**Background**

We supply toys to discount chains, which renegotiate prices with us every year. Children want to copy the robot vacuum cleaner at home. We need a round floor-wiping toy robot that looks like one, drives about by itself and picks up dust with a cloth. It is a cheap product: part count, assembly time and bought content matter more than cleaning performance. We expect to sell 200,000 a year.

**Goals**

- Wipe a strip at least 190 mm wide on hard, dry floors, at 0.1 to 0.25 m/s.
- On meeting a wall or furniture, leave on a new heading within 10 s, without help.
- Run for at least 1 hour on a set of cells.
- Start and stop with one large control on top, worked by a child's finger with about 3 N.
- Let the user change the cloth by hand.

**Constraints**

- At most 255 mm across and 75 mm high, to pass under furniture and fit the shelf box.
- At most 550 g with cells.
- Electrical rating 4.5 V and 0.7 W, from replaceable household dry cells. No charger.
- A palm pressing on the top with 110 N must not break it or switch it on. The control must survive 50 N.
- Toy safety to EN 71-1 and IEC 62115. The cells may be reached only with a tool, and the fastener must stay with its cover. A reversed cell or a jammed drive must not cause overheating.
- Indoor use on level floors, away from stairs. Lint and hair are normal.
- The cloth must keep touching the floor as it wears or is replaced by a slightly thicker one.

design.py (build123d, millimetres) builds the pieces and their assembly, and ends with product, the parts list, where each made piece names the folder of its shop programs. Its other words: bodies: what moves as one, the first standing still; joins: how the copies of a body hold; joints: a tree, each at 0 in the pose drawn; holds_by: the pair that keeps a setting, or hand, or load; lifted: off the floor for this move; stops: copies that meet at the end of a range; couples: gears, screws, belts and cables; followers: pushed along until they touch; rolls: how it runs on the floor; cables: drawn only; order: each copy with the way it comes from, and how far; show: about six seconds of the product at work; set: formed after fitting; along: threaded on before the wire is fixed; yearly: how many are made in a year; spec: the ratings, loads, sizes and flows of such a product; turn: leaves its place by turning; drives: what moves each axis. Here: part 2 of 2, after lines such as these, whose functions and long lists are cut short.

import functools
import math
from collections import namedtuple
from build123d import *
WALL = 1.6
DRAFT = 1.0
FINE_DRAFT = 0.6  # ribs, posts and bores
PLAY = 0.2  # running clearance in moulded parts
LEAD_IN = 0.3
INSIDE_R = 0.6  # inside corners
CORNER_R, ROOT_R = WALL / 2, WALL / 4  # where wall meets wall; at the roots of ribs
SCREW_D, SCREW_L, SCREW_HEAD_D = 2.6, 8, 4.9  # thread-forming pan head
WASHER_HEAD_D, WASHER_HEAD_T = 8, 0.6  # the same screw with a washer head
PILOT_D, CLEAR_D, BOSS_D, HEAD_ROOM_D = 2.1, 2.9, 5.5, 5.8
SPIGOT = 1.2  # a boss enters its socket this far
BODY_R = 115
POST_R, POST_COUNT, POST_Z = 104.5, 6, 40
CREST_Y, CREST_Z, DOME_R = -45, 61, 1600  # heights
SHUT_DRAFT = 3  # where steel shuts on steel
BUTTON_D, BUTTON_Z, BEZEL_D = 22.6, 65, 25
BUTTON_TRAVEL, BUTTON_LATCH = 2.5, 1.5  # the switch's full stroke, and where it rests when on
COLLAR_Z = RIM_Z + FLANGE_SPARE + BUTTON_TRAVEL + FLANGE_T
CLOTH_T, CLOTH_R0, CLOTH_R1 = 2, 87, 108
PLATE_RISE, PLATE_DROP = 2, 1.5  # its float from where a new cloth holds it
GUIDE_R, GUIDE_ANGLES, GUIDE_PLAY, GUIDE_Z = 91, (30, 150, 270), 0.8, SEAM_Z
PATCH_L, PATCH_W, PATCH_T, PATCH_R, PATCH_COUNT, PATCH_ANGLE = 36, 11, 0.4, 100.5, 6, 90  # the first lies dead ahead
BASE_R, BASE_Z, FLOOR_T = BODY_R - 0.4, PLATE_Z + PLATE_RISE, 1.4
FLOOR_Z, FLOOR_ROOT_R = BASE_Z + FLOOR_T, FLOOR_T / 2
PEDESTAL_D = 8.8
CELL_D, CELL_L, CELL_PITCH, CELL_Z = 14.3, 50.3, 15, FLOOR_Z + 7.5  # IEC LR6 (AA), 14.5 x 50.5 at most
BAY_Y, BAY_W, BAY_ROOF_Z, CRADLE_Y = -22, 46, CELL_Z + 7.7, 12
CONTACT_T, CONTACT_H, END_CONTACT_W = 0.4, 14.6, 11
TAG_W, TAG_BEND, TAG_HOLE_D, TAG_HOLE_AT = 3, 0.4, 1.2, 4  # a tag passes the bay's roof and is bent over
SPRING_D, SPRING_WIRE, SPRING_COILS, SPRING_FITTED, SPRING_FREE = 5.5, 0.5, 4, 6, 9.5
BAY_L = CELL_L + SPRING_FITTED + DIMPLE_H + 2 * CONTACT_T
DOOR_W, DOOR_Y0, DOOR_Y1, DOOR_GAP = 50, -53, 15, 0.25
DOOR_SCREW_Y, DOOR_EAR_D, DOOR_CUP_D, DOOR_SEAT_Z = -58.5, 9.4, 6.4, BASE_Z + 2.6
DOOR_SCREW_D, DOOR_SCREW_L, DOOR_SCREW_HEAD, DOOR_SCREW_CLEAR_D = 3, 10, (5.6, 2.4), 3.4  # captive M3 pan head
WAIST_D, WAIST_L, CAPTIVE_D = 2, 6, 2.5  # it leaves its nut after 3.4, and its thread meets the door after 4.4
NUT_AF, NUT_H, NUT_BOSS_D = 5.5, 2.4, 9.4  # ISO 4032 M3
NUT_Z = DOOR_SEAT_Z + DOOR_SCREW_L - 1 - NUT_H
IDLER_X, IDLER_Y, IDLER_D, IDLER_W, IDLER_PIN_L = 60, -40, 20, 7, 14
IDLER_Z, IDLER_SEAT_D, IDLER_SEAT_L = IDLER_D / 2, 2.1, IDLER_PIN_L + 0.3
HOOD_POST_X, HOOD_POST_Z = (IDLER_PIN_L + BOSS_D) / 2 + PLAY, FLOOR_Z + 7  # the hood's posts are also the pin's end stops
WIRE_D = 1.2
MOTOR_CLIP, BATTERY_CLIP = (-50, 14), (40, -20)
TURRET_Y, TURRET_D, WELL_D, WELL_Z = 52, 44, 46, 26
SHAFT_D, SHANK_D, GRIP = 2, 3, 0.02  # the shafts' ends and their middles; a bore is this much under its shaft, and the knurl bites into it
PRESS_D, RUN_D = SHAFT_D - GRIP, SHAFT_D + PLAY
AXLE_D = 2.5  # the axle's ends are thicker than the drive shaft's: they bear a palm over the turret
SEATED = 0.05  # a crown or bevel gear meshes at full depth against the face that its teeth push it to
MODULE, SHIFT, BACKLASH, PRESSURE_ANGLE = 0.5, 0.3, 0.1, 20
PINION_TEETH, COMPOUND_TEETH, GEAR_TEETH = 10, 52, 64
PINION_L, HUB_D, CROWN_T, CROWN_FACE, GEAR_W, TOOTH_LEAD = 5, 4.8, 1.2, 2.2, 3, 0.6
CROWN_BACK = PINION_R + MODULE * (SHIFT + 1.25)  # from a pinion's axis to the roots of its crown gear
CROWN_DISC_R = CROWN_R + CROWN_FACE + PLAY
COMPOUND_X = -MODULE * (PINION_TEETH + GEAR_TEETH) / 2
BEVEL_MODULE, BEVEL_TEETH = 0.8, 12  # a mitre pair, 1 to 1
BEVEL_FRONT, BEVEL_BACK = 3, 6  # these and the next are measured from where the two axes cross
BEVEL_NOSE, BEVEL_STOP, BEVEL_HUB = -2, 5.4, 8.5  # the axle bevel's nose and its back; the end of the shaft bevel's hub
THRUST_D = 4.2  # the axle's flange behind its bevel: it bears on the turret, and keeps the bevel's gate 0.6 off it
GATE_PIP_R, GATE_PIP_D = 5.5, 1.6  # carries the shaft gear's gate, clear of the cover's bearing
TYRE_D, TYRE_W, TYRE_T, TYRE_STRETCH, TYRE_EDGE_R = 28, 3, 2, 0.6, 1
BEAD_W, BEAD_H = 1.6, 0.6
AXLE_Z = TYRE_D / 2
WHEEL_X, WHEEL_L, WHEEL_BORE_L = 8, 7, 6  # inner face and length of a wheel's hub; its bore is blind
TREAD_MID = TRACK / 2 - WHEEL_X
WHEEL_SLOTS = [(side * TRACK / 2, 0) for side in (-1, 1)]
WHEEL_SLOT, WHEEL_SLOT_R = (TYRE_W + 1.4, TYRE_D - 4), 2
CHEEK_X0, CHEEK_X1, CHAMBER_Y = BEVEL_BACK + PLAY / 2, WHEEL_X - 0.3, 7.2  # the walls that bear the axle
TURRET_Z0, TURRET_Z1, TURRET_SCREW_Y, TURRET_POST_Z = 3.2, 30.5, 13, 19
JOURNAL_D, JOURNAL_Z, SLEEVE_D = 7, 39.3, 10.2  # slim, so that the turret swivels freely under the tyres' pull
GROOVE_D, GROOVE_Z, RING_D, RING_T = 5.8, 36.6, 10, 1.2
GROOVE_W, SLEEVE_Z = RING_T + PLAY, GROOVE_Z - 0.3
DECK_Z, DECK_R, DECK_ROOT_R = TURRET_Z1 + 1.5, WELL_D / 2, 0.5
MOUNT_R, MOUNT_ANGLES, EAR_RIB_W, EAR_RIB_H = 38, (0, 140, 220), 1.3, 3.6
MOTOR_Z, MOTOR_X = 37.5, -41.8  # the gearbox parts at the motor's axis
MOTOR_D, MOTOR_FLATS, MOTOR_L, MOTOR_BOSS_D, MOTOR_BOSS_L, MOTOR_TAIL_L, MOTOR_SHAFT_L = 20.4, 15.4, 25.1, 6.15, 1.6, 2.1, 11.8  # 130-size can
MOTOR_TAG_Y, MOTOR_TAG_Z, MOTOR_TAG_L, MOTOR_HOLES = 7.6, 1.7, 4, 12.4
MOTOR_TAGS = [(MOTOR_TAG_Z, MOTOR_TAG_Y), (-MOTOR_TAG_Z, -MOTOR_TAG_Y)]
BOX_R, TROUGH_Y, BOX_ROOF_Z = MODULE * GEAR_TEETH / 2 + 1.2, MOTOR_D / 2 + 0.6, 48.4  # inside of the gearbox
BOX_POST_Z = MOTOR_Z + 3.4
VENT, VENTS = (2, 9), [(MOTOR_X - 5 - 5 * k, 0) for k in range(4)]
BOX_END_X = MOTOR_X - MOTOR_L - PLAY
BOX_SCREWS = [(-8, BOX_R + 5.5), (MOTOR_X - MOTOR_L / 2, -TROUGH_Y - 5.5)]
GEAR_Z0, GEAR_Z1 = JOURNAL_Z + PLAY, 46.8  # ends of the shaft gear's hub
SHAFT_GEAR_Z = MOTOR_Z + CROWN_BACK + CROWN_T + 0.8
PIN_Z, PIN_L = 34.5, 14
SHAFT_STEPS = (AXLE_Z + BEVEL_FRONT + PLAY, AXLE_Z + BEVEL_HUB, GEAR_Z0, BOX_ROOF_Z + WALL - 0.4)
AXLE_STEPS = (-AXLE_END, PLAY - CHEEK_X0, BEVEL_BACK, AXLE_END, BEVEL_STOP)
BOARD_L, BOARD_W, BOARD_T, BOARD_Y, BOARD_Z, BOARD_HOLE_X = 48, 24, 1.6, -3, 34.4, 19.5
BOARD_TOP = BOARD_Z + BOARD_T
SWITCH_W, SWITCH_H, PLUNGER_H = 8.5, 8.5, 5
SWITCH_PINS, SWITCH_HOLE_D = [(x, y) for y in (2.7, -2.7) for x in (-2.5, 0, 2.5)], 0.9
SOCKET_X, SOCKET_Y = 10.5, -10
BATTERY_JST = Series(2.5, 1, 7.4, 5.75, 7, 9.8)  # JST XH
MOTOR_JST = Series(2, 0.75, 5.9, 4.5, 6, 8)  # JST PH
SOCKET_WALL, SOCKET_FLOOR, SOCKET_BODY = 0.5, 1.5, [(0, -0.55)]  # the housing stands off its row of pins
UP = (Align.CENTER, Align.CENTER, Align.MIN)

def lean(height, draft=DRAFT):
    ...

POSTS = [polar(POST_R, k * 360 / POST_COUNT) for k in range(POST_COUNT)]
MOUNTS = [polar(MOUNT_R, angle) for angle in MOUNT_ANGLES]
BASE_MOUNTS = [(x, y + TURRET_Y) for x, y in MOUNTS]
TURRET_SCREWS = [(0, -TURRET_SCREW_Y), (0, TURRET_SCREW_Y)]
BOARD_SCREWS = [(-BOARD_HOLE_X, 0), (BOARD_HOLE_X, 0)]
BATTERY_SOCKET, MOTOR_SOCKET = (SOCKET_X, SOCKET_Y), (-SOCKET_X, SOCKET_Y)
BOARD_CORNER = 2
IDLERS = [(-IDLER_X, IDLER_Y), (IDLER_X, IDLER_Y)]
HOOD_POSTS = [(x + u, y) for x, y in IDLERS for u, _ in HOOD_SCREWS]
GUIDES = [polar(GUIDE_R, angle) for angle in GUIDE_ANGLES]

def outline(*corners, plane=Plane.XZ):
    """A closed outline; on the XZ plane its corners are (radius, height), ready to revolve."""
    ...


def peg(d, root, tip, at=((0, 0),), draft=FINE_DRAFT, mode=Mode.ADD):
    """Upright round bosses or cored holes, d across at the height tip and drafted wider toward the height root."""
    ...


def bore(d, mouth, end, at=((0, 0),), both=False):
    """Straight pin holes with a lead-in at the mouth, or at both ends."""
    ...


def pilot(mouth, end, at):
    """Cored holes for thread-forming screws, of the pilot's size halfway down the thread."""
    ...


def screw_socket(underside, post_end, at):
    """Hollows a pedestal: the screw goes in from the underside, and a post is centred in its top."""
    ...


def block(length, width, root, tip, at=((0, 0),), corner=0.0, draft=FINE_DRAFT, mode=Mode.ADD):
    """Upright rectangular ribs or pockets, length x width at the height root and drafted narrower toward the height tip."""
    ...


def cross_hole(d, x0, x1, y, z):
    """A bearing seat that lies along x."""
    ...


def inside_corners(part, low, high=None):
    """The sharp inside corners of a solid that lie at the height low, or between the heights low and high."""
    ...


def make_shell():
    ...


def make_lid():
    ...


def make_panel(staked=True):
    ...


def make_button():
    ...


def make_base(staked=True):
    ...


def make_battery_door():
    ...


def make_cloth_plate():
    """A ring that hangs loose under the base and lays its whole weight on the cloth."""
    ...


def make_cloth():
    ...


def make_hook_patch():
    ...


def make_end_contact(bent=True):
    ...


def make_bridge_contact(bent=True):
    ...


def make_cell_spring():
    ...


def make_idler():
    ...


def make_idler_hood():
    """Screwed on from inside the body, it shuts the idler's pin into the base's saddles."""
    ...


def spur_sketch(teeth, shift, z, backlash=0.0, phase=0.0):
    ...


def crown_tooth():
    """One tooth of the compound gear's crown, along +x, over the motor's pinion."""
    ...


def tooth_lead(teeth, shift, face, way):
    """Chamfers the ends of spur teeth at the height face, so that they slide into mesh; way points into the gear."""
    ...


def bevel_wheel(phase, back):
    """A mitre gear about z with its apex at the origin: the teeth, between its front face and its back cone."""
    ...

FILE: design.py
def make_pinion():
    """Pressed on by a flat ram until that lands on the end of the motor's shaft."""
    with BuildPart() as pinion:
        extrude(spur_sketch(PINION_TEETH, SHIFT, 0), amount=PINION_L)
        bore(PRESS_D, 0, PINION_L, both=True)
    return pinion.part


def make_compound_gear():
    disc, tooth = MOTOR_Z + CROWN_BACK, crown_tooth()
    with BuildPart() as gear:
        extrude(spur_sketch(PINION_TEETH, SHIFT, disc + CROWN_T), amount=GEAR_Z1 - disc - CROWN_T)
        tooth_lead(PINION_TEETH, SHIFT, GEAR_Z1, -1)
        peg(2 * CROWN_DISC_R, disc, disc + CROWN_T, draft=0)
        with PolarLocations(0, COMPOUND_TEETH, 180 / COMPOUND_TEETH):
            add(tooth)
        peg(HUB_D, disc, MOTOR_Z)
        bore(RUN_D, MOTOR_Z, GEAR_Z1)
    return gear.part


def make_shaft_gear():
    """Pressed down to the drive shaft's upper shoulder."""
    rim_d, web = MODULE * GEAR_TEETH - 4.2, 1.4
    with BuildPart() as gear:
        extrude(spur_sketch(GEAR_TEETH, -SHIFT, SHAFT_GEAR_Z, BACKLASH, 180 / GEAR_TEETH), amount=GEAR_W)
        tooth_lead(GEAR_TEETH, -SHIFT, SHAFT_GEAR_Z, 1)
        for face, way in ((SHAFT_GEAR_Z, 1), (SHAFT_GEAR_Z + GEAR_W, -1)):
            peg(rim_d, face, face + way * (GEAR_W - web) / 2, draft=10, mode=Mode.SUBTRACT)
        peg(HUB_D, SHAFT_GEAR_Z + GEAR_W / 2, GEAR_Z0)
        peg(HUB_D, SHAFT_GEAR_Z + GEAR_W / 2, GEAR_Z1)
        peg(GATE_PIP_D, SHAFT_GEAR_Z + GEAR_W / 2, GEAR_Z1, [(GATE_PIP_R, 0)], draft=5)
        bore(PRESS_D, GEAR_Z0, GEAR_Z1, both=True)
    return gear.part


def make_shaft_bevel():
    """Pressed up to the drive shaft's lower shoulder; the end of its hub thrusts on the turret."""
    with BuildPart() as gear:
        add(bevel_wheel(0, BEVEL_BACK))
        peg(HUB_D + 0.6, BEVEL_BACK, BEVEL_HUB)
        bore(PRESS_D, BEVEL_FRONT, BEVEL_HUB, both=True)
    return gear.part


def make_axle_bevel():
    """It passes the left wheel's knurl freely, and is pressed on the axle's thick middle until its back meets the flange."""
    with BuildPart() as gear:
        add(bevel_wheel(180 / BEVEL_TEETH, BEVEL_STOP))
        peg(SHANK_D + 2, BEVEL_STOP, BEVEL_NOSE)
        bore(SHANK_D - GRIP, BEVEL_NOSE, BEVEL_STOP, both=True)
    return gear.part


def shaft_profile(start, low, high, end, flange=None, d=SHAFT_D):
    """Thin chamfered ends, and a thick middle between the shoulders low and high; a flange reaches from that place to high."""
    r, shank = d / 2, SHANK_D / 2
    shoulder = [(shank, flange), (THRUST_D / 2, flange), (THRUST_D / 2, high)] if flange else [(shank, high)]
    return [(0, start), (r - 0.2, start), (r, start + LEAD_IN), (r, low), (shank, low), *shoulder, (r, high), (r, end - LEAD_IN), (r - 0.2, end), (0, end)]


def make_drive_shaft():
    """Knurled under the shaft bevel and the shaft gear."""
    with BuildPart() as shaft:
        revolve(outline(*shaft_profile(*SHAFT_STEPS)), Axis.Z)
    return shaft.part


def make_axle():
    """Knurled under both wheels and the axle bevel; it shares its origin and its axis with that gear."""
    with BuildPart() as axle:
        revolve(outline(*shaft_profile(*AXLE_STEPS, d=AXLE_D)), Axis.Z)
    return axle.part


# ---------------------------------------------------------------- turret and wheels

def make_wheel():
    """Pressed on until the axle bottoms in its bore."""
    r, mid = TYRE_D / 2 - TYRE_T, TREAD_MID
    half = [(r, TYRE_W / 2 - LEAD_IN), (r - LEAD_IN, TYRE_W / 2), (r - 1.3, TYRE_W / 2), (r - 1.4, WALL / 2), (HUB_D / 2 + 0.3, WALL / 2)]
    bead = [(r + BEAD_H, BEAD_W / 2 - 0.3), (r, BEAD_W / 2)]
    with BuildPart() as part:
        revolve(outline(*[(x, mid + z) for x, z in bead + half], (HUB_D / 2 + 0.2, WHEEL_L), (0, WHEEL_L), (0, 0), (HUB_D / 2 + 0.2, 0),
                        *[(x, mid - z) for x, z in (bead + half)[::-1]]), Axis.Z)
        fillet([e for e in part.edges().filter_by(GeomType.CIRCLE) if abs(abs(e.center().Z - mid) - WALL / 2) < 0.01 and e.radius < r - 1], INSIDE_R)
        bore(AXLE_D - GRIP, 0, WHEEL_BORE_L)
    return part.part


def make_tyre():
    # Stretched over its wheel's bead, the tread grows 0.25 a side; it is drawn as moulded
    r = TYRE_D / 2 - TYRE_T - TYRE_STRETCH / 2
    half = [(r + BEAD_H, BEAD_W / 2 - 0.3), (r, BEAD_W / 2), (r, TYRE_W / 2), (TYRE_D / 2, TYRE_W / 2)]
    with BuildPart() as tyre:
        revolve(outline(*[(x, TREAD_MID + z) for x, z in half], *[(x, TREAD_MID - z) for x, z in half[::-1]]), Axis.Z)
        fillet([e for e in tyre.edges().filter_by(GeomType.CIRCLE) if e.radius > TYRE_D / 2 - 0.01], TYRE_EDGE_R)
    return tyre.part


def axle_chamber(floor):
    """Half of the closed room round the mitre gears, with the axle's two bearings in its walls."""
    with BuildPart() as part:
        grow = 2 * lean(AXLE_Z - floor, FINE_DRAFT)
        block(2 * CHEEK_X1 + (grow if floor < AXLE_Z else 0), 2 * CHAMBER_Y + grow, floor, AXLE_Z, corner=2)
        block(2 * CHEEK_X0, 2 * (CHAMBER_Y - 1.3), AXLE_Z, floor, corner=0.8, mode=Mode.SUBTRACT)
        cross_hole(AXLE_D + PLAY, -WHEEL_X - 1, WHEEL_X + 1, 0, AXLE_Z)
    return part.part


@functools.cache
def make_turret():
    r, roof = TURRET_D / 2, TURRET_Z1 - WALL
    top_r = r - lean(TURRET_Z1 - AXLE_Z)
    with BuildPart() as turret:
        revolve(outline((r - 1.4, AXLE_Z), (r, AXLE_Z), (top_r, TURRET_Z1 - 1), (top_r - 1, TURRET_Z1), (0, TURRET_Z1), (0, roof), (top_r - 1.9, roof), (top_r - 1.4, roof - 0.5)), Axis.Z)
        add(axle_chamber(roof))
        peg(BOSS_D, roof, TURRET_POST_Z, TURRET_SCREWS)
        pilot(TURRET_POST_Z, roof, TURRET_SCREWS)
        # the hollow journal with the collar's groove; its bore runs on the drive shaft, which keeps the turret upright
        j, top = JOURNAL_D / 2, GROOVE_Z + GROOVE_W
        shoulder = j - lean(GROOVE_Z - TURRET_Z1, FINE_DRAFT)
        revolve(outline((0, TURRET_Z1), (j + 0.2, TURRET_Z1), (j, TURRET_Z1 + 0.2), (shoulder, GROOVE_Z), (GROOVE_D / 2, GROOVE_Z), (GROOVE_D / 2, top), (shoulder, top),
                        (shoulder - 0.05, JOURNAL_Z - 0.4), (shoulder - 0.45, JOURNAL_Z), (0, JOURNAL_Z)), Axis.Z)
        peg(SHANK_D + 3, roof, AXLE_Z + BEVEL_HUB + SEATED)
        bore(SHANK_D + PLAY, AXLE_Z + BEVEL_HUB + SEATED, JOURNAL_Z, both=True)
    return turret.part


@functools.cache
def make_turret_cover():
    r, floor = TURRET_D / 2, TURRET_Z0 + WALL
    foot_r = r - lean(AXLE_Z - TURRET_Z0, 4)  # room to tilt in the well
    with BuildPart() as cover:
        revolve(outline((0, TURRET_Z0), (foot_r - 2, TURRET_Z0), (foot_r, TURRET_Z0 + 2), (r, AXLE_Z - 1.5), (r, AXLE_Z), (r - 1.4, AXLE_Z), (foot_r - 1.4, floor + 1.2), (foot_r - 2.6, floor), (0, floor)), Axis.Z)
        add(axle_chamber(floor))
        block(*WHEEL_SLOT, TURRET_Z0, floor, WHEEL_SLOTS, corner=WHEEL_SLOT_R, draft=0, mode=Mode.SUBTRACT)
        peg(PEDESTAL_D, floor, TURRET_POST_Z + SPIGOT, TURRET_SCREWS)
        screw_socket(TURRET_Z0, TURRET_POST_Z, TURRET_SCREWS)
    return cover.part


def make_collar():
    """An open ring that snaps into the journal's groove from the side."""
    neck = GROOVE_D / 2 - 0.3
    with BuildPart() as collar:
        with BuildSketch():
            Circle(RING_D / 2)
            Circle(GROOVE_D / 2, mode=Mode.SUBTRACT)
            Polygon((0, -neck), (1.5, -neck), (RING_D, -neck - 2.8), (RING_D, neck + 2.8), (1.5, neck), (0, neck), align=None, mode=Mode.SUBTRACT)
            with Locations((RING_D / 2 + 2.7, 0)):
                Rectangle(RING_D, RING_D, mode=Mode.SUBTRACT)
        extrude(amount=RING_T)
    return collar.part


# ---------------------------------------------------------------- gearbox

def gear_plan(z, grow=0.0):
    """The room for the gears in plan: round about the drive shaft, square at the motor's bulkhead."""
    r, end = BOX_R + grow, MOTOR_X + WALL - grow
    with BuildSketch(Plane.XY.offset(z)) as plan:
        with BuildLine():
            Polyline((0, r), (end, r), (end, -r), (0, -r))
            ThreePointArc((0, -r), (r, 0), (0, r))
        make_face()
        fillet(plan.vertices().group_by(Axis.X)[0], 2.5 + grow)
    return plan.sketch


def motor_plan(z, grow=0.0):
    """The room for the motor in plan."""
    front = MOTOR_X + SEATED
    with BuildSketch(Plane.XY.offset(z)) as plan:
        with Locations(((BOX_END_X + front) / 2, 0)):
            RectangleRounded(front - BOX_END_X + 2 * grow, 2 * (TROUGH_Y + grow), 0.5 + grow)
    return plan.sketch


def box_form(plan, root, tip, grow=0.0, edge=0.0):
    """One of those rooms, or with grow the walls round it, drafted from the height root to the height tip."""
    with BuildPart() as form:
        extrude(plan(root, grow), amount=tip - root, taper=FINE_DRAFT)
        if edge:
            fillet(form.edges().filter_by_position(Axis.Z, tip - 0.01, tip + 0.01), edge)
    return form.part


def box_rooms(gear_z, motor_z):
    """The rooms for gears and motor, from the joint face to those heights, with the bulkhead between them."""
    return [box_form(gear_plan, MOTOR_Z, gear_z, edge=INSIDE_R), box_form(motor_plan, MOTOR_Z, motor_z, edge=PLAY)]


def motor_seats(way):
    """Half-round seats for the motor's bosses and notches for its tags, above (1) or below (-1) the joint face."""
    with BuildPart() as seats:
        with Locations(((BOX_END_X + MOTOR_X) / 2, 0, MOTOR_Z)):
            Cylinder(MOTOR_BOSS_D / 2 + 0.025, MOTOR_L + 6, rotation=(0, 90, 0))
        block(5, 3.6, MOTOR_Z, MOTOR_Z + way * 3, [(BOX_END_X - 1, y) for y in (-MOTOR_TAG_Y, MOTOR_TAG_Y)], draft=SHUT_DRAFT)
    return seats.part


@functools.cache
def make_gearbox():
    floor, trough = DECK_Z + WALL, MOTOR_Z - MOTOR_FLATS / 2
    compound = [(COMPOUND_X, 0)]
    with BuildPart() as box:
        # deck over the turret, with ears for the base's posts and the cover's screws
        with BuildSketch(Plane.XY.offset(DECK_Z)):
            Circle(DECK_R)
            for angle in MOUNT_ANGLES:
                with PolarLocations(MOUNT_R - 6, 1, angle):
                    SlotCenterToCenter(12, 11)
            for x, y in BOX_SCREWS:
                with Locations((x, y - math.copysign(3, y))):
                    SlotCenterToCenter(6, 9, rotation=90)
        extrude(amount=WALL)
        # ribs along the ears
        with BuildSketch(Plane.XY.offset(floor)):
            for angle in MOUNT_ANGLES:
                start, end = BOX_R / (abs(math.sin(math.radians(angle))) or 1), MOUNT_R - 4
                with PolarLocations((start + end) / 2, 1, angle):
                    Rectangle(end - start, EAR_RIB_W)
        extrude(amount=EAR_RIB_H, taper=FINE_DRAFT)
        # walls, the motor's trough and its seats
        add([box_form(plan, DECK_Z, MOTOR_Z, WALL) for plan in (gear_plan, motor_plan)])
        add(box_form(motor_plan, DECK_Z, trough - WALL, WALL, edge=1.2))
        fillet(inside_corners(box.part, floor), DECK_ROOT_R)
        # a cove where the trough hangs under the deck
        with BuildSketch(Plane.XZ) as cove:
            end = MOTOR_X + SEATED + WALL
            Polygon((end, DECK_Z), (end - lean(1, FINE_DRAFT), DECK_Z - 1), (end - 1, DECK_Z + 1), (end + 1, DECK_Z), align=None)
            fillet(cove.vertices().sort_by_distance((end, DECK_Z))[0], CORNER_R)
        extrude(amount=TROUGH_Y - 0.6, both=True)
        add(box_rooms(floor, trough), mode=Mode.SUBTRACT)
        add(motor_seats(-1), mode=Mode.SUBTRACT)
        # the turret's sleeve, the seat of the compound gear's pin, posts for the cover's screws and sockets for the base's posts
        peg(SLEEVE_D, DECK_Z, TURRET_Z1)
        peg(SLEEVE_D, floor, SLEEVE_Z)
        peg(HUB_D + 0.2, floor, MOTOR_Z - PLAY, compound)
        peg(BOSS_D, floor, BOX_POST_Z, BOX_SCREWS)
        peg(PEDESTAL_D - 0.4, DECK_Z, DECK_Z - SPIGOT, MOUNTS)
        fillet([e for e in inside_corners(box.part, floor) if e.is_closed], DECK_ROOT_R)
        fillet([e for e in inside_corners(box.part, DECK_Z) if e.is_closed], INSIDE_R)
        bore(BOSS_D + PLAY, DECK_Z - SPIGOT, DECK_Z, MOUNTS)
        peg(CLEAR_D, DECK_Z, floor, MOUNTS, draft=0, mode=Mode.SUBTRACT)
        # the sleeve stands on the turret, bears the journal below the deck and is relieved above it
        bore(JOURNAL_D + PLAY, TURRET_Z1, DECK_Z)
        peg(JOURNAL_D + PLAY, SLEEVE_Z, DECK_Z, draft=SHUT_DRAFT, mode=Mode.SUBTRACT)
        bore(SHAFT_D + 0.05, MOTOR_Z - PLAY, PIN_Z, compound)
        pilot(BOX_POST_Z, floor, BOX_SCREWS)
    return box.part


@functools.cache
def make_gearbox_cover():
    hump = MOTOR_Z + MOTOR_FLATS / 2
    compound = [(COMPOUND_X, 0)]
    with BuildPart() as cover:
        add(box_form(motor_plan, MOTOR_Z, hump + WALL, WALL, edge=1.2))
        add(box_form(gear_plan, MOTOR_Z, BOX_ROOF_Z + WALL, WALL, edge=1.8))
        # lugs with sockets for the gearbox's posts
        with BuildSketch(Plane.XY.offset(MOTOR_Z)):
            for x, y in BOX_SCREWS:
                with Locations((x, y - math.copysign(2.5, y))):
                    SlotCenterToCenter(5, PEDESTAL_D - 0.2, rotation=90)
        extrude(amount=BOX_POST_Z + WALL - MOTOR_Z, taper=DRAFT)
        add(box_rooms(BOX_ROOF_Z, hump), mode=Mode.SUBTRACT)
        add(motor_seats(1), mode=Mode.SUBTRACT)
        peg(BOSS_D + PLAY, MOTOR_Z, BOX_POST_Z, BOX_SCREWS, draft=2, mode=Mode.SUBTRACT)
        peg(CLEAR_D, BOX_POST_Z, BOX_POST_Z + WALL, BOX_SCREWS, draft=0, mode=Mode.SUBTRACT)
        block(*VENT, hump, hump + WALL, VENTS, corner=0.9, draft=0, mode=Mode.SUBTRACT)
        # the drive shaft's upper bearing and the pin's seat
        peg(HUB_D + 0.2, BOX_ROOF_Z, GEAR_Z1 + PLAY)
        bore(RUN_D, GEAR_Z1 + PLAY, BOX_ROOF_Z + WALL)
        peg(HUB_D + 0.2, BOX_ROOF_Z, GEAR_Z1 + SEATED, compound)
        bore(SHAFT_D + 0.1, GEAR_Z1 + SEATED, PIN_Z + PIN_L + 0.4, compound)
    return cover.part


# ---------------------------------------------------------------- board and bought parts

def socket_pins(series, x=0, y=0):
    return [(x + side * series.pitch / 2, y) for side in (-1, 1)]


def make_board():
    with BuildPart() as board:
        block(BOARD_L, BOARD_W, 0, BOARD_T, [(0, BOARD_Y)], corner=BOARD_CORNER, draft=0)
        for d, holes in ((CLEAR_D, BOARD_SCREWS), (SWITCH_HOLE_D, SWITCH_PINS),
                         (BATTERY_JST.hole_d, socket_pins(BATTERY_JST, *BATTERY_SOCKET)), (MOTOR_JST.hole_d, socket_pins(MOTOR_JST, *MOTOR_SOCKET))):
            peg(d, 0, BOARD_T, holes, draft=0, mode=Mode.SUBTRACT)
    return board.part


def make_switch():
    with BuildPart() as switch:
        Box(SWITCH_W, SWITCH_W, SWITCH_H, align=UP)
        block(4.1, 4.1, SWITCH_H, SWITCH_H - 3 - BUTTON_TRAVEL, draft=0, mode=Mode.SUBTRACT)
        peg(0.7, 0, -3.2, SWITCH_PINS, draft=0)
    return switch.part


def make_switch_plunger():
    with BuildPart() as plunger:
        block(4, 4, SWITCH_H - 3, SWITCH_H + BUTTON_TRAVEL, draft=0)
        block(3, 2.5, SWITCH_H + BUTTON_TRAVEL, SWITCH_H + PLUNGER_H, draft=0)
    return plunger.part


def make_socket(series=MOTOR_JST):
    front = [(x, y + (series.width - SOCKET_WALL) / 2) for x, y in SOCKET_BODY]
    with BuildPart() as socket:
        block(series.length, series.width, 0, series.height, SOCKET_BODY, draft=0)
        block(series.length - 2 * SOCKET_WALL, series.width - 2 * SOCKET_WALL, series.height, SOCKET_FLOOR, SOCKET_BODY, draft=0, mode=Mode.SUBTRACT)
        block(1.4, 1, series.height, SOCKET_FLOOR, front, draft=0, mode=Mode.SUBTRACT)  # keyway
        peg(0.6, 0, -3.2, socket_pins(series), draft=0)
    return socket.part


def make_plug(series=MOTOR_JST):
    front = [(x, y + series.width / 2 - SOCKET_WALL) for x, y in SOCKET_BODY]
    shoulder, inset = series.height + PLAY, 2 * (SOCKET_WALL - GRIP)
    with BuildPart() as plug:
        block(series.length - inset, series.width - inset, SOCKET_FLOOR, shoulder, SOCKET_BODY, draft=0)
        block(series.length - 0.1, series.width, shoulder, series.mated_height, SOCKET_BODY, draft=0)
        block(1.2, 1, 2, shoulder, front, draft=0)  # key
    return plug.part


def make_battery_socket():
    return make_socket(BATTERY_JST)


def make_battery_plug():
    return make_plug(BATTERY_JST)


def make_motor():
    """Shaft along +z, front face at z = 0, flats across x."""
    with BuildPart() as motor:
        with BuildSketch():
            Circle(MOTOR_D / 2)
            Rectangle(MOTOR_FLATS, MOTOR_D + 1, mode=Mode.INTERSECT)
        extrude(amount=-MOTOR_L)
        fillet(motor.edges().group_by(Axis.Z)[-1], 0.8)
        peg(MOTOR_BOSS_D, -MOTOR_L - MOTOR_TAIL_L, MOTOR_BOSS_L, draft=0)
        block(1.6, 0.4, -MOTOR_L, -MOTOR_L - MOTOR_TAG_L, MOTOR_TAGS, draft=0)
        peg(2, 0, -1.5, [(0, -MOTOR_HOLES / 2), (0, MOTOR_HOLES / 2)], draft=0, mode=Mode.SUBTRACT)
        peg(SHAFT_D + 0.05, MOTOR_BOSS_L, -MOTOR_L - 1, draft=0, mode=Mode.SUBTRACT)
    return motor.part


def make_motor_shaft():
    with BuildPart() as shaft:
        peg(SHAFT_D, -MOTOR_L - 0.9, MOTOR_SHAFT_L, draft=0)
        chamfer(shaft.edges().group_by(Axis.Z)[-1], 0.2)
    return shaft.part


def make_capacitor():
    """A ceramic disc behind the motor, its two legs on the motor's tags; in the motor's coordinates."""
    z = -MOTOR_L - MOTOR_TAG_L - 0.25
    with BuildPart() as capacitor:
        peg(5, z + 1.2, z - 1.2, draft=0)
        fillet(capacitor.edges().filter_by(GeomType.CIRCLE), 0.9)
        with Locations(Location((0, 0, z)) * Rotation(0, 0, math.degrees(math.atan2(MOTOR_TAG_Y, MOTOR_TAG_Z)))):
            Cylinder(0.25, 2 * math.hypot(MOTOR_TAG_Y, MOTOR_TAG_Z) + 1, rotation=(0, 90, 0))
    return capacitor.part


def make_cell():
    with BuildPart() as cell:
        r, shoulder = CELL_D / 2, CELL_L - 1.2
        revolve(outline((0, 0), (r - 0.4, 0), (r, 0.5), (r, shoulder - 0.5), (r - 0.4, shoulder), (2.55, shoulder), (2.55, CELL_L), (0, CELL_L)), Axis.Z)
    return cell.part


def pan_head_screw(shank, head_d, head_h, washer=()):
    """shank: its outline from the tip up to the head; washer: that of a flange under the head."""
    with BuildPart() as screw:
        revolve(outline(*shank, *(washer or [(head_d / 2, 0)]), (head_d / 2, head_h - 0.9), (1.65, head_h), (0, head_h)), Axis.Z)
        for size in ((2.6, 0.6), (0.6, 2.6)):
            block(*size, head_h, 1, draft=0, mode=Mode.SUBTRACT)
    return screw.part


def make_screw(washer=()):
    r = SCREW_D / 2
    return pan_head_screw([(0, -SCREW_L), (0.25, -SCREW_L), (r, -SCREW_L + 0.8 * SCREW_D), (r, 0)], SCREW_HEAD_D, 2.15, washer)


def make_plate_screw():
    return make_screw([(WASHER_HEAD_D / 2, 0), (WASHER_HEAD_D / 2, WASHER_HEAD_T), (SCREW_HEAD_D / 2, WASHER_HEAD_T)])


def make_door_screw():
    r, waist = DOOR_SCREW_D / 2, WAIST_D / 2
    return pan_head_screw([(0, -DOOR_SCREW_L), (r - LEAD_IN, -DOOR_SCREW_L), (r, LEAD_IN - DOOR_SCREW_L), (r, -WAIST_L), (waist, -WAIST_L), (waist, 0)], *DOOR_SCREW_HEAD)


def make_door_nut():
    with BuildPart() as nut:
        with BuildSketch():
            RegularPolygon(NUT_AF / 2, 6, major_radius=False)
            Circle(DOOR_SCREW_D / 2, mode=Mode.SUBTRACT)
        extrude(amount=NUT_H)
    return nut.part


def pin(length):
    with BuildPart() as part:
        Cylinder(SHAFT_D / 2, length, align=UP)
        chamfer(part.edges().filter_by(GeomType.CIRCLE), 0.2)
    return part.part


def make_gear_pin():
    return pin(PIN_L)


def make_idler_pin():
    return pin(IDLER_PIN_L)


def along(origin, z_dir, x_dir=(0, 0, 1)):
    return Location(Plane(origin, x_dir=x_dir, z_dir=z_dir))


RIGHT, LEFT = (1, 0, 0), (-1, 0, 0)
DRIVE = Location((0, TURRET_Y, 0))
MOTOR_AT = along((MOTOR_X, TURRET_Y, MOTOR_Z), RIGHT)
AXLE_AT = along((0, TURRET_Y, AXLE_Z), RIGHT)
WHEELS = [along((-WHEEL_X, TURRET_Y, AXLE_Z), LEFT), along((WHEEL_X, TURRET_Y, AXLE_Z), RIGHT)]
CELLS = [(-CELL_PITCH, 1), (0, -1), (CELL_PITCH, 1)]  # x, and the way along y that the plus pole points


def in_bay(x, way, inset):
    """On a cell's axis, inset from the end wall that faces that way along y, looking away from it."""
    return along((x, BAY_Y - way * (BAY_L / 2 - inset), CELL_Z), (0, way, 0), (-way, 0, 0))


def from_below(x, y, z):
    return Location((x, y, z), (180, 0, 0))


if __name__ == "__main__":
    screw, plate_screw, tyre, idler, idler_pin = make_screw(), make_plate_screw(), make_tyre(), make_idler(), make_idler_pin()
    cell, spring, end_contact, bridge, patch = make_cell(), make_cell_spring(), make_end_contact(), make_bridge_contact(), make_hook_patch()
    wheel, hood = make_wheel(), make_idler_hood()
    assembly = Compound(children=[
        Location() * make_base(),  # Base-1
        Location() * make_shell(),  # Shell-1
        Location() * make_lid(),  # Lid-1
        Location() * make_panel(),  # Panel-1
        Location() * make_button(),  # Button-1
        Location() * make_battery_door(),  # Battery door-1
        Location() * make_cloth_plate(),  # Cloth plate-1
        Location() * make_cloth(),  # Cloth-1
        *[Location((0, 0, CLOTH_T)) * place * patch for place in PolarLocations(PATCH_R, PATCH_COUNT, PATCH_ANGLE)],  # Hook patch
        *[in_bay(-way * CELL_PITCH, way, 0) * end_contact for way in (-1, 1)],  # End contact
        *[in_bay(way * CELL_PITCH / 2, way, 0) * bridge for way in (-1, 1)],  # Bridge contact
        *[in_bay(x, way, CONTACT_T) * spring for x, way in CELLS],  # Cell spring
        *[in_bay(x, way, CONTACT_T + SPRING_FITTED) * cell for x, way in CELLS],  # Cell
        *[along((x, y, IDLER_Z), RIGHT) * idler for x, y in IDLERS],  # Idler

        *[along((x - IDLER_PIN_L / 2, y, IDLER_Z), RIGHT) * idler_pin for x, y in IDLERS],  # Idler pin
        *[Location((x, y, 0)) * hood for x, y in IDLERS],  # Idler hood
        DRIVE * make_gearbox(),  # Gearbox-1
        DRIVE * make_gearbox_cover(),  # Gearbox cover-1
        MOTOR_AT * make_motor(),  # Motor-1
        MOTOR_AT * make_motor_shaft(),  # Motor shaft-1
        MOTOR_AT * make_capacitor(),  # Capacitor-1
        MOTOR_AT * Location((0, 0, MOTOR_SHAFT_L - PINION_L)) * make_pinion(),  # Pinion-1
        DRIVE * Location((COMPOUND_X, 0, 0)) * make_compound_gear(),  # Compound gear-1
        DRIVE * Location((COMPOUND_X, 0, PIN_Z)) * make_gear_pin(),  # Gear pin-1
        DRIVE * make_shaft_gear(),  # Shaft gear-1
        DRIVE * make_drive_shaft(),  # Drive shaft-1
        DRIVE * Location((0, 0, AXLE_Z)) * make_shaft_bevel(),  # Shaft bevel-1
        DRIVE * make_turret(),  # Turret-1
        DRIVE * make_turret_cover(),  # Turret cover-1
        DRIVE * Location((0, 0, GROOVE_Z), (0, 0, 180)) * make_collar(),  # Collar-1
        AXLE_AT * make_axle(),  # Axle-1
        AXLE_AT * make_axle_bevel(),  # Axle bevel-1
        *[place * wheel for place in WHEELS],  # Wheel
        *[place * tyre for place in WHEELS],  # Tyre
        Location((0, 0, BOARD_Z)) * make_board(),  # Board-1
        Location((0, 0, BOARD_TOP)) * make_switch(),  # Switch-1
        Location((0, 0, BOARD_TOP)) * make_switch_plunger(),  # Switch plunger-1
        Location((*MOTOR_SOCKET, BOARD_TOP)) * make_socket(),  # Socket-1
        Location((*MOTOR_SOCKET, BOARD_TOP)) * make_plug(),  # Plug-1
        Location((*BATTERY_SOCKET, BOARD_TOP)) * make_battery_socket(),  # Battery socket-1
        Location((*BATTERY_SOCKET, BOARD_TOP)) * make_battery_plug(),  # Battery plug-1
        *[from_below(x, y, POST_Z - WALL) * screw for x, y in POSTS],  # Screw
        *[DRIVE * from_below(x, y, TURRET_POST_Z - WALL) * screw for x, y in TURRET_SCREWS],  # Screw
        *[DRIVE * Location((x, y, BOX_POST_Z + WALL)) * screw for x, y in BOX_SCREWS],  # Screw
        *[Location((x, y, DECK_Z + WALL)) * screw for x, y in BASE_MOUNTS],  # Screw
        *[Location((x, y, BOARD_TOP)) * screw for x, y in BOARD_SCREWS],  # Screw
        *[Location((x, y, HOOD_POST_Z + WALL)) * screw for x, y in HOOD_POSTS],  # Screw
        *[Location((x, y, GUIDE_Z + PLATE_DROP)) * plate_screw for x, y in GUIDES],  # Plate screw
        from_below(0, DOOR_SCREW_Y, DOOR_SEAT_Z) * make_door_screw(),  # Door screw-1
        Location((0, DOOR_SCREW_Y, NUT_Z)) * make_door_nut(),  # Door nut-1
    ])


def copies(name, first, last):
    return [f"{name}-{k}" for k in range(first, last + 1)]


def moulded(folder, material, finish):
    return {"folder": folder, "material": material, "finish": finish}


def put(*names, way=(0, 0, 1), travel=60):
    return {"put": list(names), "from": list(way), "travel": travel}


BELOW = (0, 0, -1)
POM, SHAFT_STEEL = "acetal (POM)", "steel C45"
MOTOR = "brushed DC motor 130 size with knurled shaft, 4.5 V 0.7 W"
SWITCH = "latching push switch 8.5 x 8.5, two poles, 30 V 0.5 A each"
SHAFT_RATIO = COMPOUND_TEETH * GEAR_TEETH / PINION_TEETH ** 2  # 33.3 to the drive shaft and to the wheels: 0.19 m/s with the cloth on
MOTOR_RPM, MOTOR_TORQUE, MOTOR_STALL, EFFICIENCY = 3700, 0.00059, 0.0035, 0.72
VOLTS, MOTOR_OHMS, SUPPLY_OHMS, FUSE_HOLD_MA = 4.5, 8.2, 3, 125  # the supply's resistance is that of cells and fuse
TAG_Y, TAG_Z = BAY_L / 2 + TAG_BEND + TAG_HOLE_AT, BAY_ROOF_Z + WALL + CONTACT_T
MOTOR_TAG_X = MOTOR_X - MOTOR_L - MOTOR_TAG_L


def lead(colour, *points):
    return {"d": WIRE_D, "finish": f"{colour} plastic", "through": [["frame", list(at), list(way)] for at, way in points]}


def through_clip(clip, side, way):
    """Where a lead enters and leaves a clip, heading that way along y; the plus lead, side 1, lies on top."""
    return [((clip[0], clip[1] + way * step, FLOOR_Z + 4.4 + side * 0.7), (0, way, 0)) for step in (-4, 4)]


def battery_lead(colour, side):
    """From an end contact's tag round the bay and the pillar, through the clip and up to the battery's plug."""
    x, plug_z, (clip_x, clip_y) = SOCKET_X + side * BATTERY_JST.pitch / 2, BOARD_TOP + BATTERY_JST.mated_height, BATTERY_CLIP
    tag_x, tag_y = side * CELL_PITCH, BAY_Y + side * TAG_Y
    return lead(colour, ((tag_x, tag_y, TAG_Z), (1, 0, 0.3)), ((clip_x - 10, tag_y, TAG_Z - 1), (1, -0.3 * side, -0.4)),
                ((clip_x + 2 + 3 * side, tag_y - 12 * side, 17), (0, -side, -0.4)), *through_clip(BATTERY_CLIP, side, -side),
                ((clip_x - 4, clip_y - 11 * side, 26), (-0.4, 0, 1)), ((x + 9, SOCKET_Y - 2 * side, plug_z + 5), (-1, 0.3 * side, 0)), ((x, SOCKET_Y, plug_z), (0, 0, -1)))


def motor_lead(colour, side):
    """From the motor's plug down behind the pillar, through the clip and up to a tag."""
    x, plug_z = -SOCKET_X + side * MOTOR_JST.pitch / 2, BOARD_TOP + MOTOR_JST.mated_height
    tag_y, tag_z = TURRET_Y - side * MOTOR_TAG_Y, MOTOR_Z + side * MOTOR_TAG_Z
    return lead(colour, ((x, SOCKET_Y, plug_z), (0, 0, 1)), ((x - 7, SOCKET_Y - 1 + side, plug_z + 5), (-1, 0, 0)), ((-44, SOCKET_Y - 1 + side, 32), (-0.5, 0.3, -1)),
                *through_clip(MOTOR_CLIP, side, 1), ((MOTOR_TAG_X - 9 + 2 * side, tag_y - 14, tag_z - 8), (0, 1, 0.7)), ((MOTOR_TAG_X, tag_y, tag_z), (1, 0, 0)))


product = {
    "name": "Round floor-wiping toy robot",
    "yearly": 200000,
    "pieces": {
        "Base": {**moulded("base", "ABS", "#222222 plastic"), "set": True},
        "Shell": moulded("shell", "ABS", "#2c2c2c plastic"),
        "Lid": moulded("lid", "ABS", "#1d1d1d plastic"),
        "Panel": {**moulded("panel", "ABS", "#303030 plastic"), "set": True},
        "Button": moulded("button", "ABS", "#d8d8d8 paint"),
        "Battery door": moulded("battery_door", "ABS", "#222222 plastic"),
        "Cloth plate": moulded("cloth_plate", "ABS", "#222222 plastic"),
        "Idler hood": moulded("idler_hood", "ABS", "#222222 plastic"),
        "Gearbox": moulded("gearbox", POM, "white plastic"),
        "Gearbox cover": moulded("gearbox_cover", POM, "white plastic"),
        "Turret": moulded("turret", "PA6", "#222222 plastic"),
        "Turret cover": moulded("turret_cover", "PA6", "#222222 plastic"),
        "Wheel": moulded("wheel", "ABS", "#222222 plastic"),
        "Tyre": moulded("tyre", "TPE", "grey rubber"),
        "Idler": moulded("idler", POM, "black plastic"),
        "Pinion": moulded("pinion", POM, "white plastic"),
        "Compound gear": moulded("compound_gear", "PA6", "white plastic"),
        "Shaft gear": moulded("shaft_gear", POM, "white plastic"),
        "Shaft bevel": moulded("shaft_bevel", POM, "white plastic"),
        "Axle bevel": moulded("axle_bevel", "PA6", "white plastic"),
        "Collar": moulded("collar", POM, "white plastic"),
        "Drive shaft": {"folder": "drive_shaft", "material": SHAFT_STEEL, "finish": "nickel"},
        "Axle": {"folder": "axle", "material": SHAFT_STEEL, "finish": "nickel"},
        "End contact": {"folder": "end_contact", "material": "steel DC01", "finish": "nickel", "set": True},
        "Bridge contact": {"folder": "bridge_contact", "material": "steel DC01", "finish": "nickel", "set": True},
        "Cell spring": {"folder": "cell_spring", "material": "spring steel", "finish": "nickel"},
        "Cloth": {"folder": "cloth", "material": "felt", "finish": "white felt"},
        "Board": {"folder": "board", "material": "FR4", "finish": "green"},
        "Motor": {"bought": MOTOR, "material": "steel", "finish": "zinc steel", "grams": 23},
        "Motor shaft": {"bought": MOTOR, "material": "steel", "finish": "steel", "grams": 0.9},
        "Capacitor": {"bought": "ceramic disc capacitor 100 nF 50 V", "finish": "orange plastic", "grams": 0.2},
        "Switch": {"bought": SWITCH, "finish": "black plastic", "grams": 0.7},
        "Switch plunger": {"bought": SWITCH, "finish": "white plastic", "grams": 0.1},
        "Socket": {"bought": "JST B2B-PH-K socket, 2 poles, 2 A", "finish": "white plastic", "grams": 0.1},
        "Plug": {"bought": "JST PHR-2 plug, 2 poles, 2 A", "finish": "white plastic", "grams": 0.1},
        "Battery socket": {"bought": "JST B2B-XH-A socket, 2 poles, 3 A", "finish": "white plastic", "grams": 0.2},
        "Battery plug": {"bought": "JST XHP-2 plug, 2 poles, 3 A", "finish": "white plastic", "grams": 0.2},
        "Hook patch": {"bought": f"self-adhesive low-profile hook tape {PATCH_L} x {PATCH_W}", "material": "PA6", "finish": "black plastic", "grams": 0.2},
        "Cell": {"bought": "CELL AA"},
        "Gear pin": {"bought": f"ISO2338 {SHAFT_D}x{PIN_L}"},
        "Idler pin": {"bought": f"ISO2338 {SHAFT_D}x{IDLER_PIN_L}"},
        "Screw": {"bought": f"TAPPING {SCREW_D}x{SCREW_L}"},
        "Plate screw": {"bought": f"thread-forming washer head screw {SCREW_D} x {SCREW_L}", "material": "steel", "finish": "zinc steel", "grams": 0.7,
                        "threads": [{"male": True, "d": SCREW_D, "pitch": -1.17, "from": [0, 0, 0], "to": [0, 0, -SCREW_L]}]},
        "Door screw": {"bought": f"captive pan head screw M{DOOR_SCREW_D} x {DOOR_SCREW_L} with waisted shank", "material": "steel", "finish": "zinc steel", "grams": 0.7,
                       "threads": [{"male": True, "d": DOOR_SCREW_D, "pitch": 0.5, "from": [0, 0, -WAIST_L], "to": [0, 0, -DOOR_SCREW_L]}]},
        "Door nut": {"bought": f"ISO4032 M{DOOR_SCREW_D}"},
    },
    "bodies": {
        "frame": ["Base-1"],
        "rotor": ["Motor shaft-1", "Pinion-1"],
        "compound gear": ["Compound gear-1"],
        "drive shaft": ["Drive shaft-1", "Shaft gear-1", "Shaft bevel-1"],
        "turret": ["Turret-1", "Turret cover-1", "Collar-1", "Screw-7", "Screw-8"],
        "axle": ["Axle-1", "Axle bevel-1", "Wheel-1", "Wheel-2", "Tyre-1", "Tyre-2"],
        "left idler": ["Idler-1"],
        "right idler": ["Idler-2"],
        "cloth plate": ["Cloth plate-1", "Cloth-1", *copies("Hook patch", 1, PATCH_COUNT), *copies("Plate screw", 1, len(GUIDES))],
        "button": ["Button-1"],
        "plunger": ["Switch plunger-1"],
    },
    "joins": [
        ["Lid-1", "Shell-1", "snap"], ["Panel-1", "Lid-1", "stake"], ["Collar-1", "Turret-1", "snap"],
        ["Pinion-1", "Motor shaft-1", "press"], ["Shaft bevel-1", "Drive shaft-1", "press"], ["Shaft gear-1", "Drive shaft-1", "press"],
        ["Axle bevel-1", "Axle-1", "press"], ["Wheel-1", "Axle-1", "press"], ["Wheel-2", "Axle-1", "press"],
        ["Tyre-1", "Wheel-1", "press"], ["Tyre-2", "Wheel-2", "press"],  # stretched on over a bead
        ["Base-1", "Door nut-1", "stake"],
        *[[plate, "Base-1", "stake"] for plate in copies("End contact", 1, 2) + copies("Bridge contact", 1, 2)],  # a tag bent over
        ["Cell spring-1", "End contact-2", "solder"], ["Cell spring-2", "Bridge contact-1", "solder"], ["Cell spring-3", "Bridge contact-2", "solder"],
        ["Capacitor-1", "Motor-1", "solder"], ["Switch-1", "Board-1", "solder"], ["Socket-1", "Board-1", "solder"], ["Battery socket-1", "Board-1", "solder"],
        ["Plug-1", "Socket-1", "press"], ["Battery plug-1", "Battery socket-1", "press"],  # keyed plugs with a friction lock, pulled by hand
        *[[patch, "Cloth plate-1", "glue"] for patch in copies("Hook patch", 1, PATCH_COUNT)],
        *[["Cloth-1", patch, "snap"] for patch in copies("Hook patch", 1, PATCH_COUNT)],  # its fibres catch on the hooks and peel off
    ],
    "joints": [
        {"name": "motor", "type": "hinge", "on": "frame", "moves": "rotor", "at": [MOTOR_X, TURRET_Y, MOTOR_Z], "axis": [1, 0, 0]},
        {"name": "compound gear", "type": "hinge", "on": "frame", "moves": "compound gear", "at": [COMPOUND_X, TURRET_Y, MOTOR_Z + 4], "axis": [0, 0, 1]},
        {"name": "drive shaft", "type": "hinge", "on": "frame", "moves": "drive shaft", "at": [0, TURRET_Y, GEAR_Z1 + 1], "axis": [0, 0, 1]},
        # Shaft, turret and axle are a differential. The turret runs on the shaft, and its angle counts from it:
        # turned back by the shaft's angle it keeps its heading. Its journal also runs in the gearbox's sleeve
        {"name": "turret", "type": "hinge", "on": "drive shaft", "moves": "turret", "at": [0, TURRET_Y, TURRET_Z1 - 3], "axis": [0, 0, 1]},
        {"name": "axle", "type": "hinge", "on": "turret", "moves": "axle", "at": [0, TURRET_Y, AXLE_Z], "axis": [-1, 0, 0]},
        {"name": "left idler", "type": "hinge", "on": "frame", "moves": "left idler", "at": [-IDLER_X, IDLER_Y, IDLER_Z], "axis": [-1, 0, 0]},
        {"name": "right idler", "type": "hinge", "on": "frame", "moves": "right idler", "at": [IDLER_X, IDLER_Y, IDLER_Z], "axis": [-1, 0, 0]},
        # The floor holds the plate up. Its 0.35 N of weight presses the cloth whatever the cloth's thickness or the tyres' wear, and never
        # unloads the wheels. It also tilts in its loose sleeves
        {"name": "cloth plate", "type": "slide", "on": "frame", "moves": "cloth plate", "at": [*GUIDES[2], FLOOR_Z], "axis": [0, 0, 1], "range": [-PLATE_DROP, PLATE_RISE],
         "holds_by": "load", "lifted": True},
        {"name": "button", "type": "slide", "on": "frame", "moves": "button", "at": [0, 0, COLLAR_Z + 3], "axis": [0, 0, -1], "range": [0, BUTTON_TRAVEL]},
        {"name": "plunger", "type": "slide", "on": "frame", "moves": "plunger", "at": [0, 0, BOARD_TOP + SWITCH_H], "axis": [0, 0, -1], "range": [0, BUTTON_TRAVEL],
         "holds_by": ["Switch plunger-1", "Switch-1"]},  # the switch's own spring and latch
    ],
    "stops": [{"joint": "button", "at": 0, "between": ["Button-1", "Panel-1"]}, {"joint": "button", "at": BUTTON_TRAVEL, "between": ["Button-1", "Switch-1"]},
              {"joint": "cloth plate", "at": -PLATE_DROP, "between": ["Plate screw-1", "Base-1"]}, {"joint": "cloth plate", "at": PLATE_RISE, "between": ["Cloth plate-1", "Base-1"]}],
    "followers": [{"joint": "plunger", "between": ["Switch plunger-1", "Button-1"], "toward": -1}],
    # Both wheels are fast on the axle. With 1 to 1 gears their pull swivels the turret with the tyre's radius as its arm, and the left tyre
    # holds against that with half the track. On open floor it grips, and the toy runs in a wide arc; at a wall it slips, and the turret swivels.
    "couples": [
        {"follows": "motor", "drive": "compound gear", "ratio": COMPOUND_TEETH / PINION_TEETH, "between": ["Pinion-1", "Compound gear-1"]},
        {"follows": "compound gear", "drive": "drive shaft", "ratio": -GEAR_TEETH / PINION_TEETH, "between": ["Compound gear-1", "Shaft gear-1"]},
        {"follows": "axle", "drive": "turret", "ratio": -1, "between": ["Axle bevel-1", "Shaft bevel-1"]},
    ],
    "drives": [{"joint": "drive shaft", "by": ["Motor-1", "Motor shaft-1"], "rated": round(MOTOR_TORQUE * SHAFT_RATIO * EFFICIENCY, 4),
                "peak": round(MOTOR_STALL * MOTOR_OHMS / (MOTOR_OHMS + SUPPLY_OHMS) * SHAFT_RATIO * EFFICIENCY, 3), "speed": round(MOTOR_RPM * 6 / SHAFT_RATIO), "brake": False}],
    "rolls": {"along": [0, 1, 0], "wheels": [["axle", "Tyre-1", "Tyre-2"], ["left idler", "Idler-1"], ["right idler", "Idler-2"]], "driven_by": "axle"},
    # Supply: three AA cells in series, 4.5 V, from the end contacts by a red and a white lead to Battery plug-1. The motor takes 0.06 A running,
    # 0.12 A at its rating and 0.2 A for a second at a wall; stalled, 0.4 A from new cells and 0.3 A when it is warm and they are half spent.
    # Board: a resettable fuse that holds 0.125 A and is sure to trip at 0.29 A, so that a jammed motor never takes over 0.8 W for long;
    # then the latching switch, which is also the stop button; a diode takes the motor's kick.
    # Motor: from Plug-1 by a red and a white lead, 100 nF across its tags. There are no sensors, brakes or encoders.
    "cables": [battery_lead("red", 1), battery_lead("white", -1), motor_lead("red", 1), motor_lead("white", -1)],
    "order": [
        put("Base-1"),
        put("Door nut-1", travel=10),
        {"group": "minus contact", "steps": [put("End contact-2"), put("Cell spring-1", way=(0, 1, 0), travel=5)]},
        put("@minus contact", way=BELOW, travel=30),
        {"group": "front bridge", "steps": [put("Bridge contact-1"), put("Cell spring-2", way=(0, -1, 0), travel=5)]},
        put("@front bridge", way=BELOW, travel=30),
        {"group": "rear bridge", "steps": [put("Bridge contact-2"), put("Cell spring-3", way=(0, 1, 0), travel=5)]},
        put("@rear bridge", way=BELOW, travel=30),
        put("End contact-1", way=BELOW, travel=30),
        {"group": "left idler", "steps": [put("Idler-1"), put("Idler pin-1", way=LEFT, travel=20)]},
        put("@left idler", travel=25),
        {"group": "right idler", "steps": [put("Idler-2"), put("Idler pin-2", way=RIGHT, travel=20)]},
        put("@right idler", travel=25),
        put("Idler hood-1", "Idler hood-2", travel=25),
        put(*copies("Screw", 16, 19), travel=25),
        put("Cloth plate-1", way=BELOW, travel=20),
        put(*copies("Plate screw", 1, len(GUIDES)), travel=25),
        # The gears are greased as they go in. The axle comes last, so that an anvil can back the shaft while its gear is pressed on.
        {"group": "drive unit", "steps": [
            put("Turret-1"),
            {"group": "shaft", "steps": [put("Drive shaft-1"), put("Shaft bevel-1", way=BELOW, travel=10)]},
            put("@shaft", way=BELOW, travel=45),
            put("Gearbox-1", travel=25),
            {"put": ["Collar-1"], "path": [[7.5, 0, 0], [0, 0, 20]]},
            put("Gear pin-1", travel=20),
            {"group": "motor", "steps": [put("Motor-1", "Motor shaft-1"), put("Pinion-1", way=RIGHT, travel=10), put("Capacitor-1", way=LEFT, travel=5)]},
            put("@motor", travel=25),
            put("Compound gear-1", travel=20),
            put("Shaft gear-1", travel=20),
            put("Gearbox cover-1", travel=20),
            put("Screw-9", "Screw-10", travel=20),
            {"group": "axle", "steps": [
                put("Axle-1"),
                put("Axle bevel-1", way=LEFT, travel=22),
                {"group": "left wheel", "steps": [put("Wheel-1"), put("Tyre-1", way=LEFT, travel=10)]},
                put("@left wheel", way=LEFT, travel=10),
                {"group": "right wheel", "steps": [put("Wheel-2"), put("Tyre-2", way=RIGHT, travel=10)]},
                put("@right wheel", way=RIGHT, travel=10)]},
            put("@axle", way=BELOW, travel=25),
            put("Turret cover-1", way=BELOW, travel=20),
            put("Screw-7", "Screw-8", way=BELOW, travel=30)]},
        put("@drive unit", travel=40),
        put(*copies("Screw", 11, 13), travel=25),
        {"group": "board", "steps": [put("Board-1"), put("Switch-1", "Switch plunger-1", travel=10), put("Socket-1", "Battery socket-1", travel=10)]},
        put("@board", travel=25),
        put("Screw-14", "Screw-15", travel=25),
        put("Plug-1", "Battery plug-1", travel=15),  # their leads are soldered to the tags and pressed into the clips
        {"group": "top", "steps": [
            put("Shell-1"),
            {"group": "lid", "steps": [put("Panel-1"), put("Button-1", way=BELOW, travel=15), put("Lid-1", way=BELOW, travel=20)]},
            put("@lid", travel=25)]},
        put("@top", travel=50),
        put(*copies("Screw", 1, POST_COUNT), way=BELOW, travel=50),
        put(*copies("Cell", 1, 3), way=BELOW, travel=25),
        {"put": ["Battery door-1"], "turn": {"at": [0, DOOR_Y1, BASE_Z + 0.8], "axis": [1, 0, 0], "angle": 20}, "path": [[0, -3, -0.6], [0, 0, -20]]},
        put("Door screw-1", way=BELOW, travel=20),  # its thread is turned through the door's cup, then into the nut
        put(*copies("Hook patch", 1, PATCH_COUNT), way=BELOW, travel=10),
        put("Cloth-1", way=BELOW, travel=10),
    ],
    "show": [
        {"move": {"button": BUTTON_TRAVEL}, "seconds": 0.3},
        {"move": {"button": BUTTON_LATCH}, "seconds": 0.2},
        {"move": {"drive shaft": 1440, "turret": -1440}, "seconds": 2.2, "steady": True},
        {"move": {"drive shaft": 1800}, "seconds": 1.2, "steady": True},
        {"move": {"drive shaft": 3240, "turret": -2880}, "seconds": 2.2, "steady": True},
        {"move": {"button": BUTTON_TRAVEL}, "seconds": 0.2},
        {"move": {"button": 0}, "seconds": 0.2},
    ],
    "spec": {"size": [2 * BODY_R, 2 * BODY_R, BUTTON_Z], "grams": 365,
             "volts": VOLTS, "watts": 0.7, "run_hours": 1,
             # A palm on the lid and a finger on the button; past 2 mm of give the base stands on the cloth plate and spares the wheels.
             "loads": [{"on": "Lid-1", "newtons": 110, "way": [0, 0, -1], "at": [0, CREST_Y, CREST_Z]}, {"joint": "button", "newtons": 50}],
             "work": [{"drive": "button", "by": "finger", "out": "plunger", "travel": BUTTON_TRAVEL, "newtons": 3}]},
}
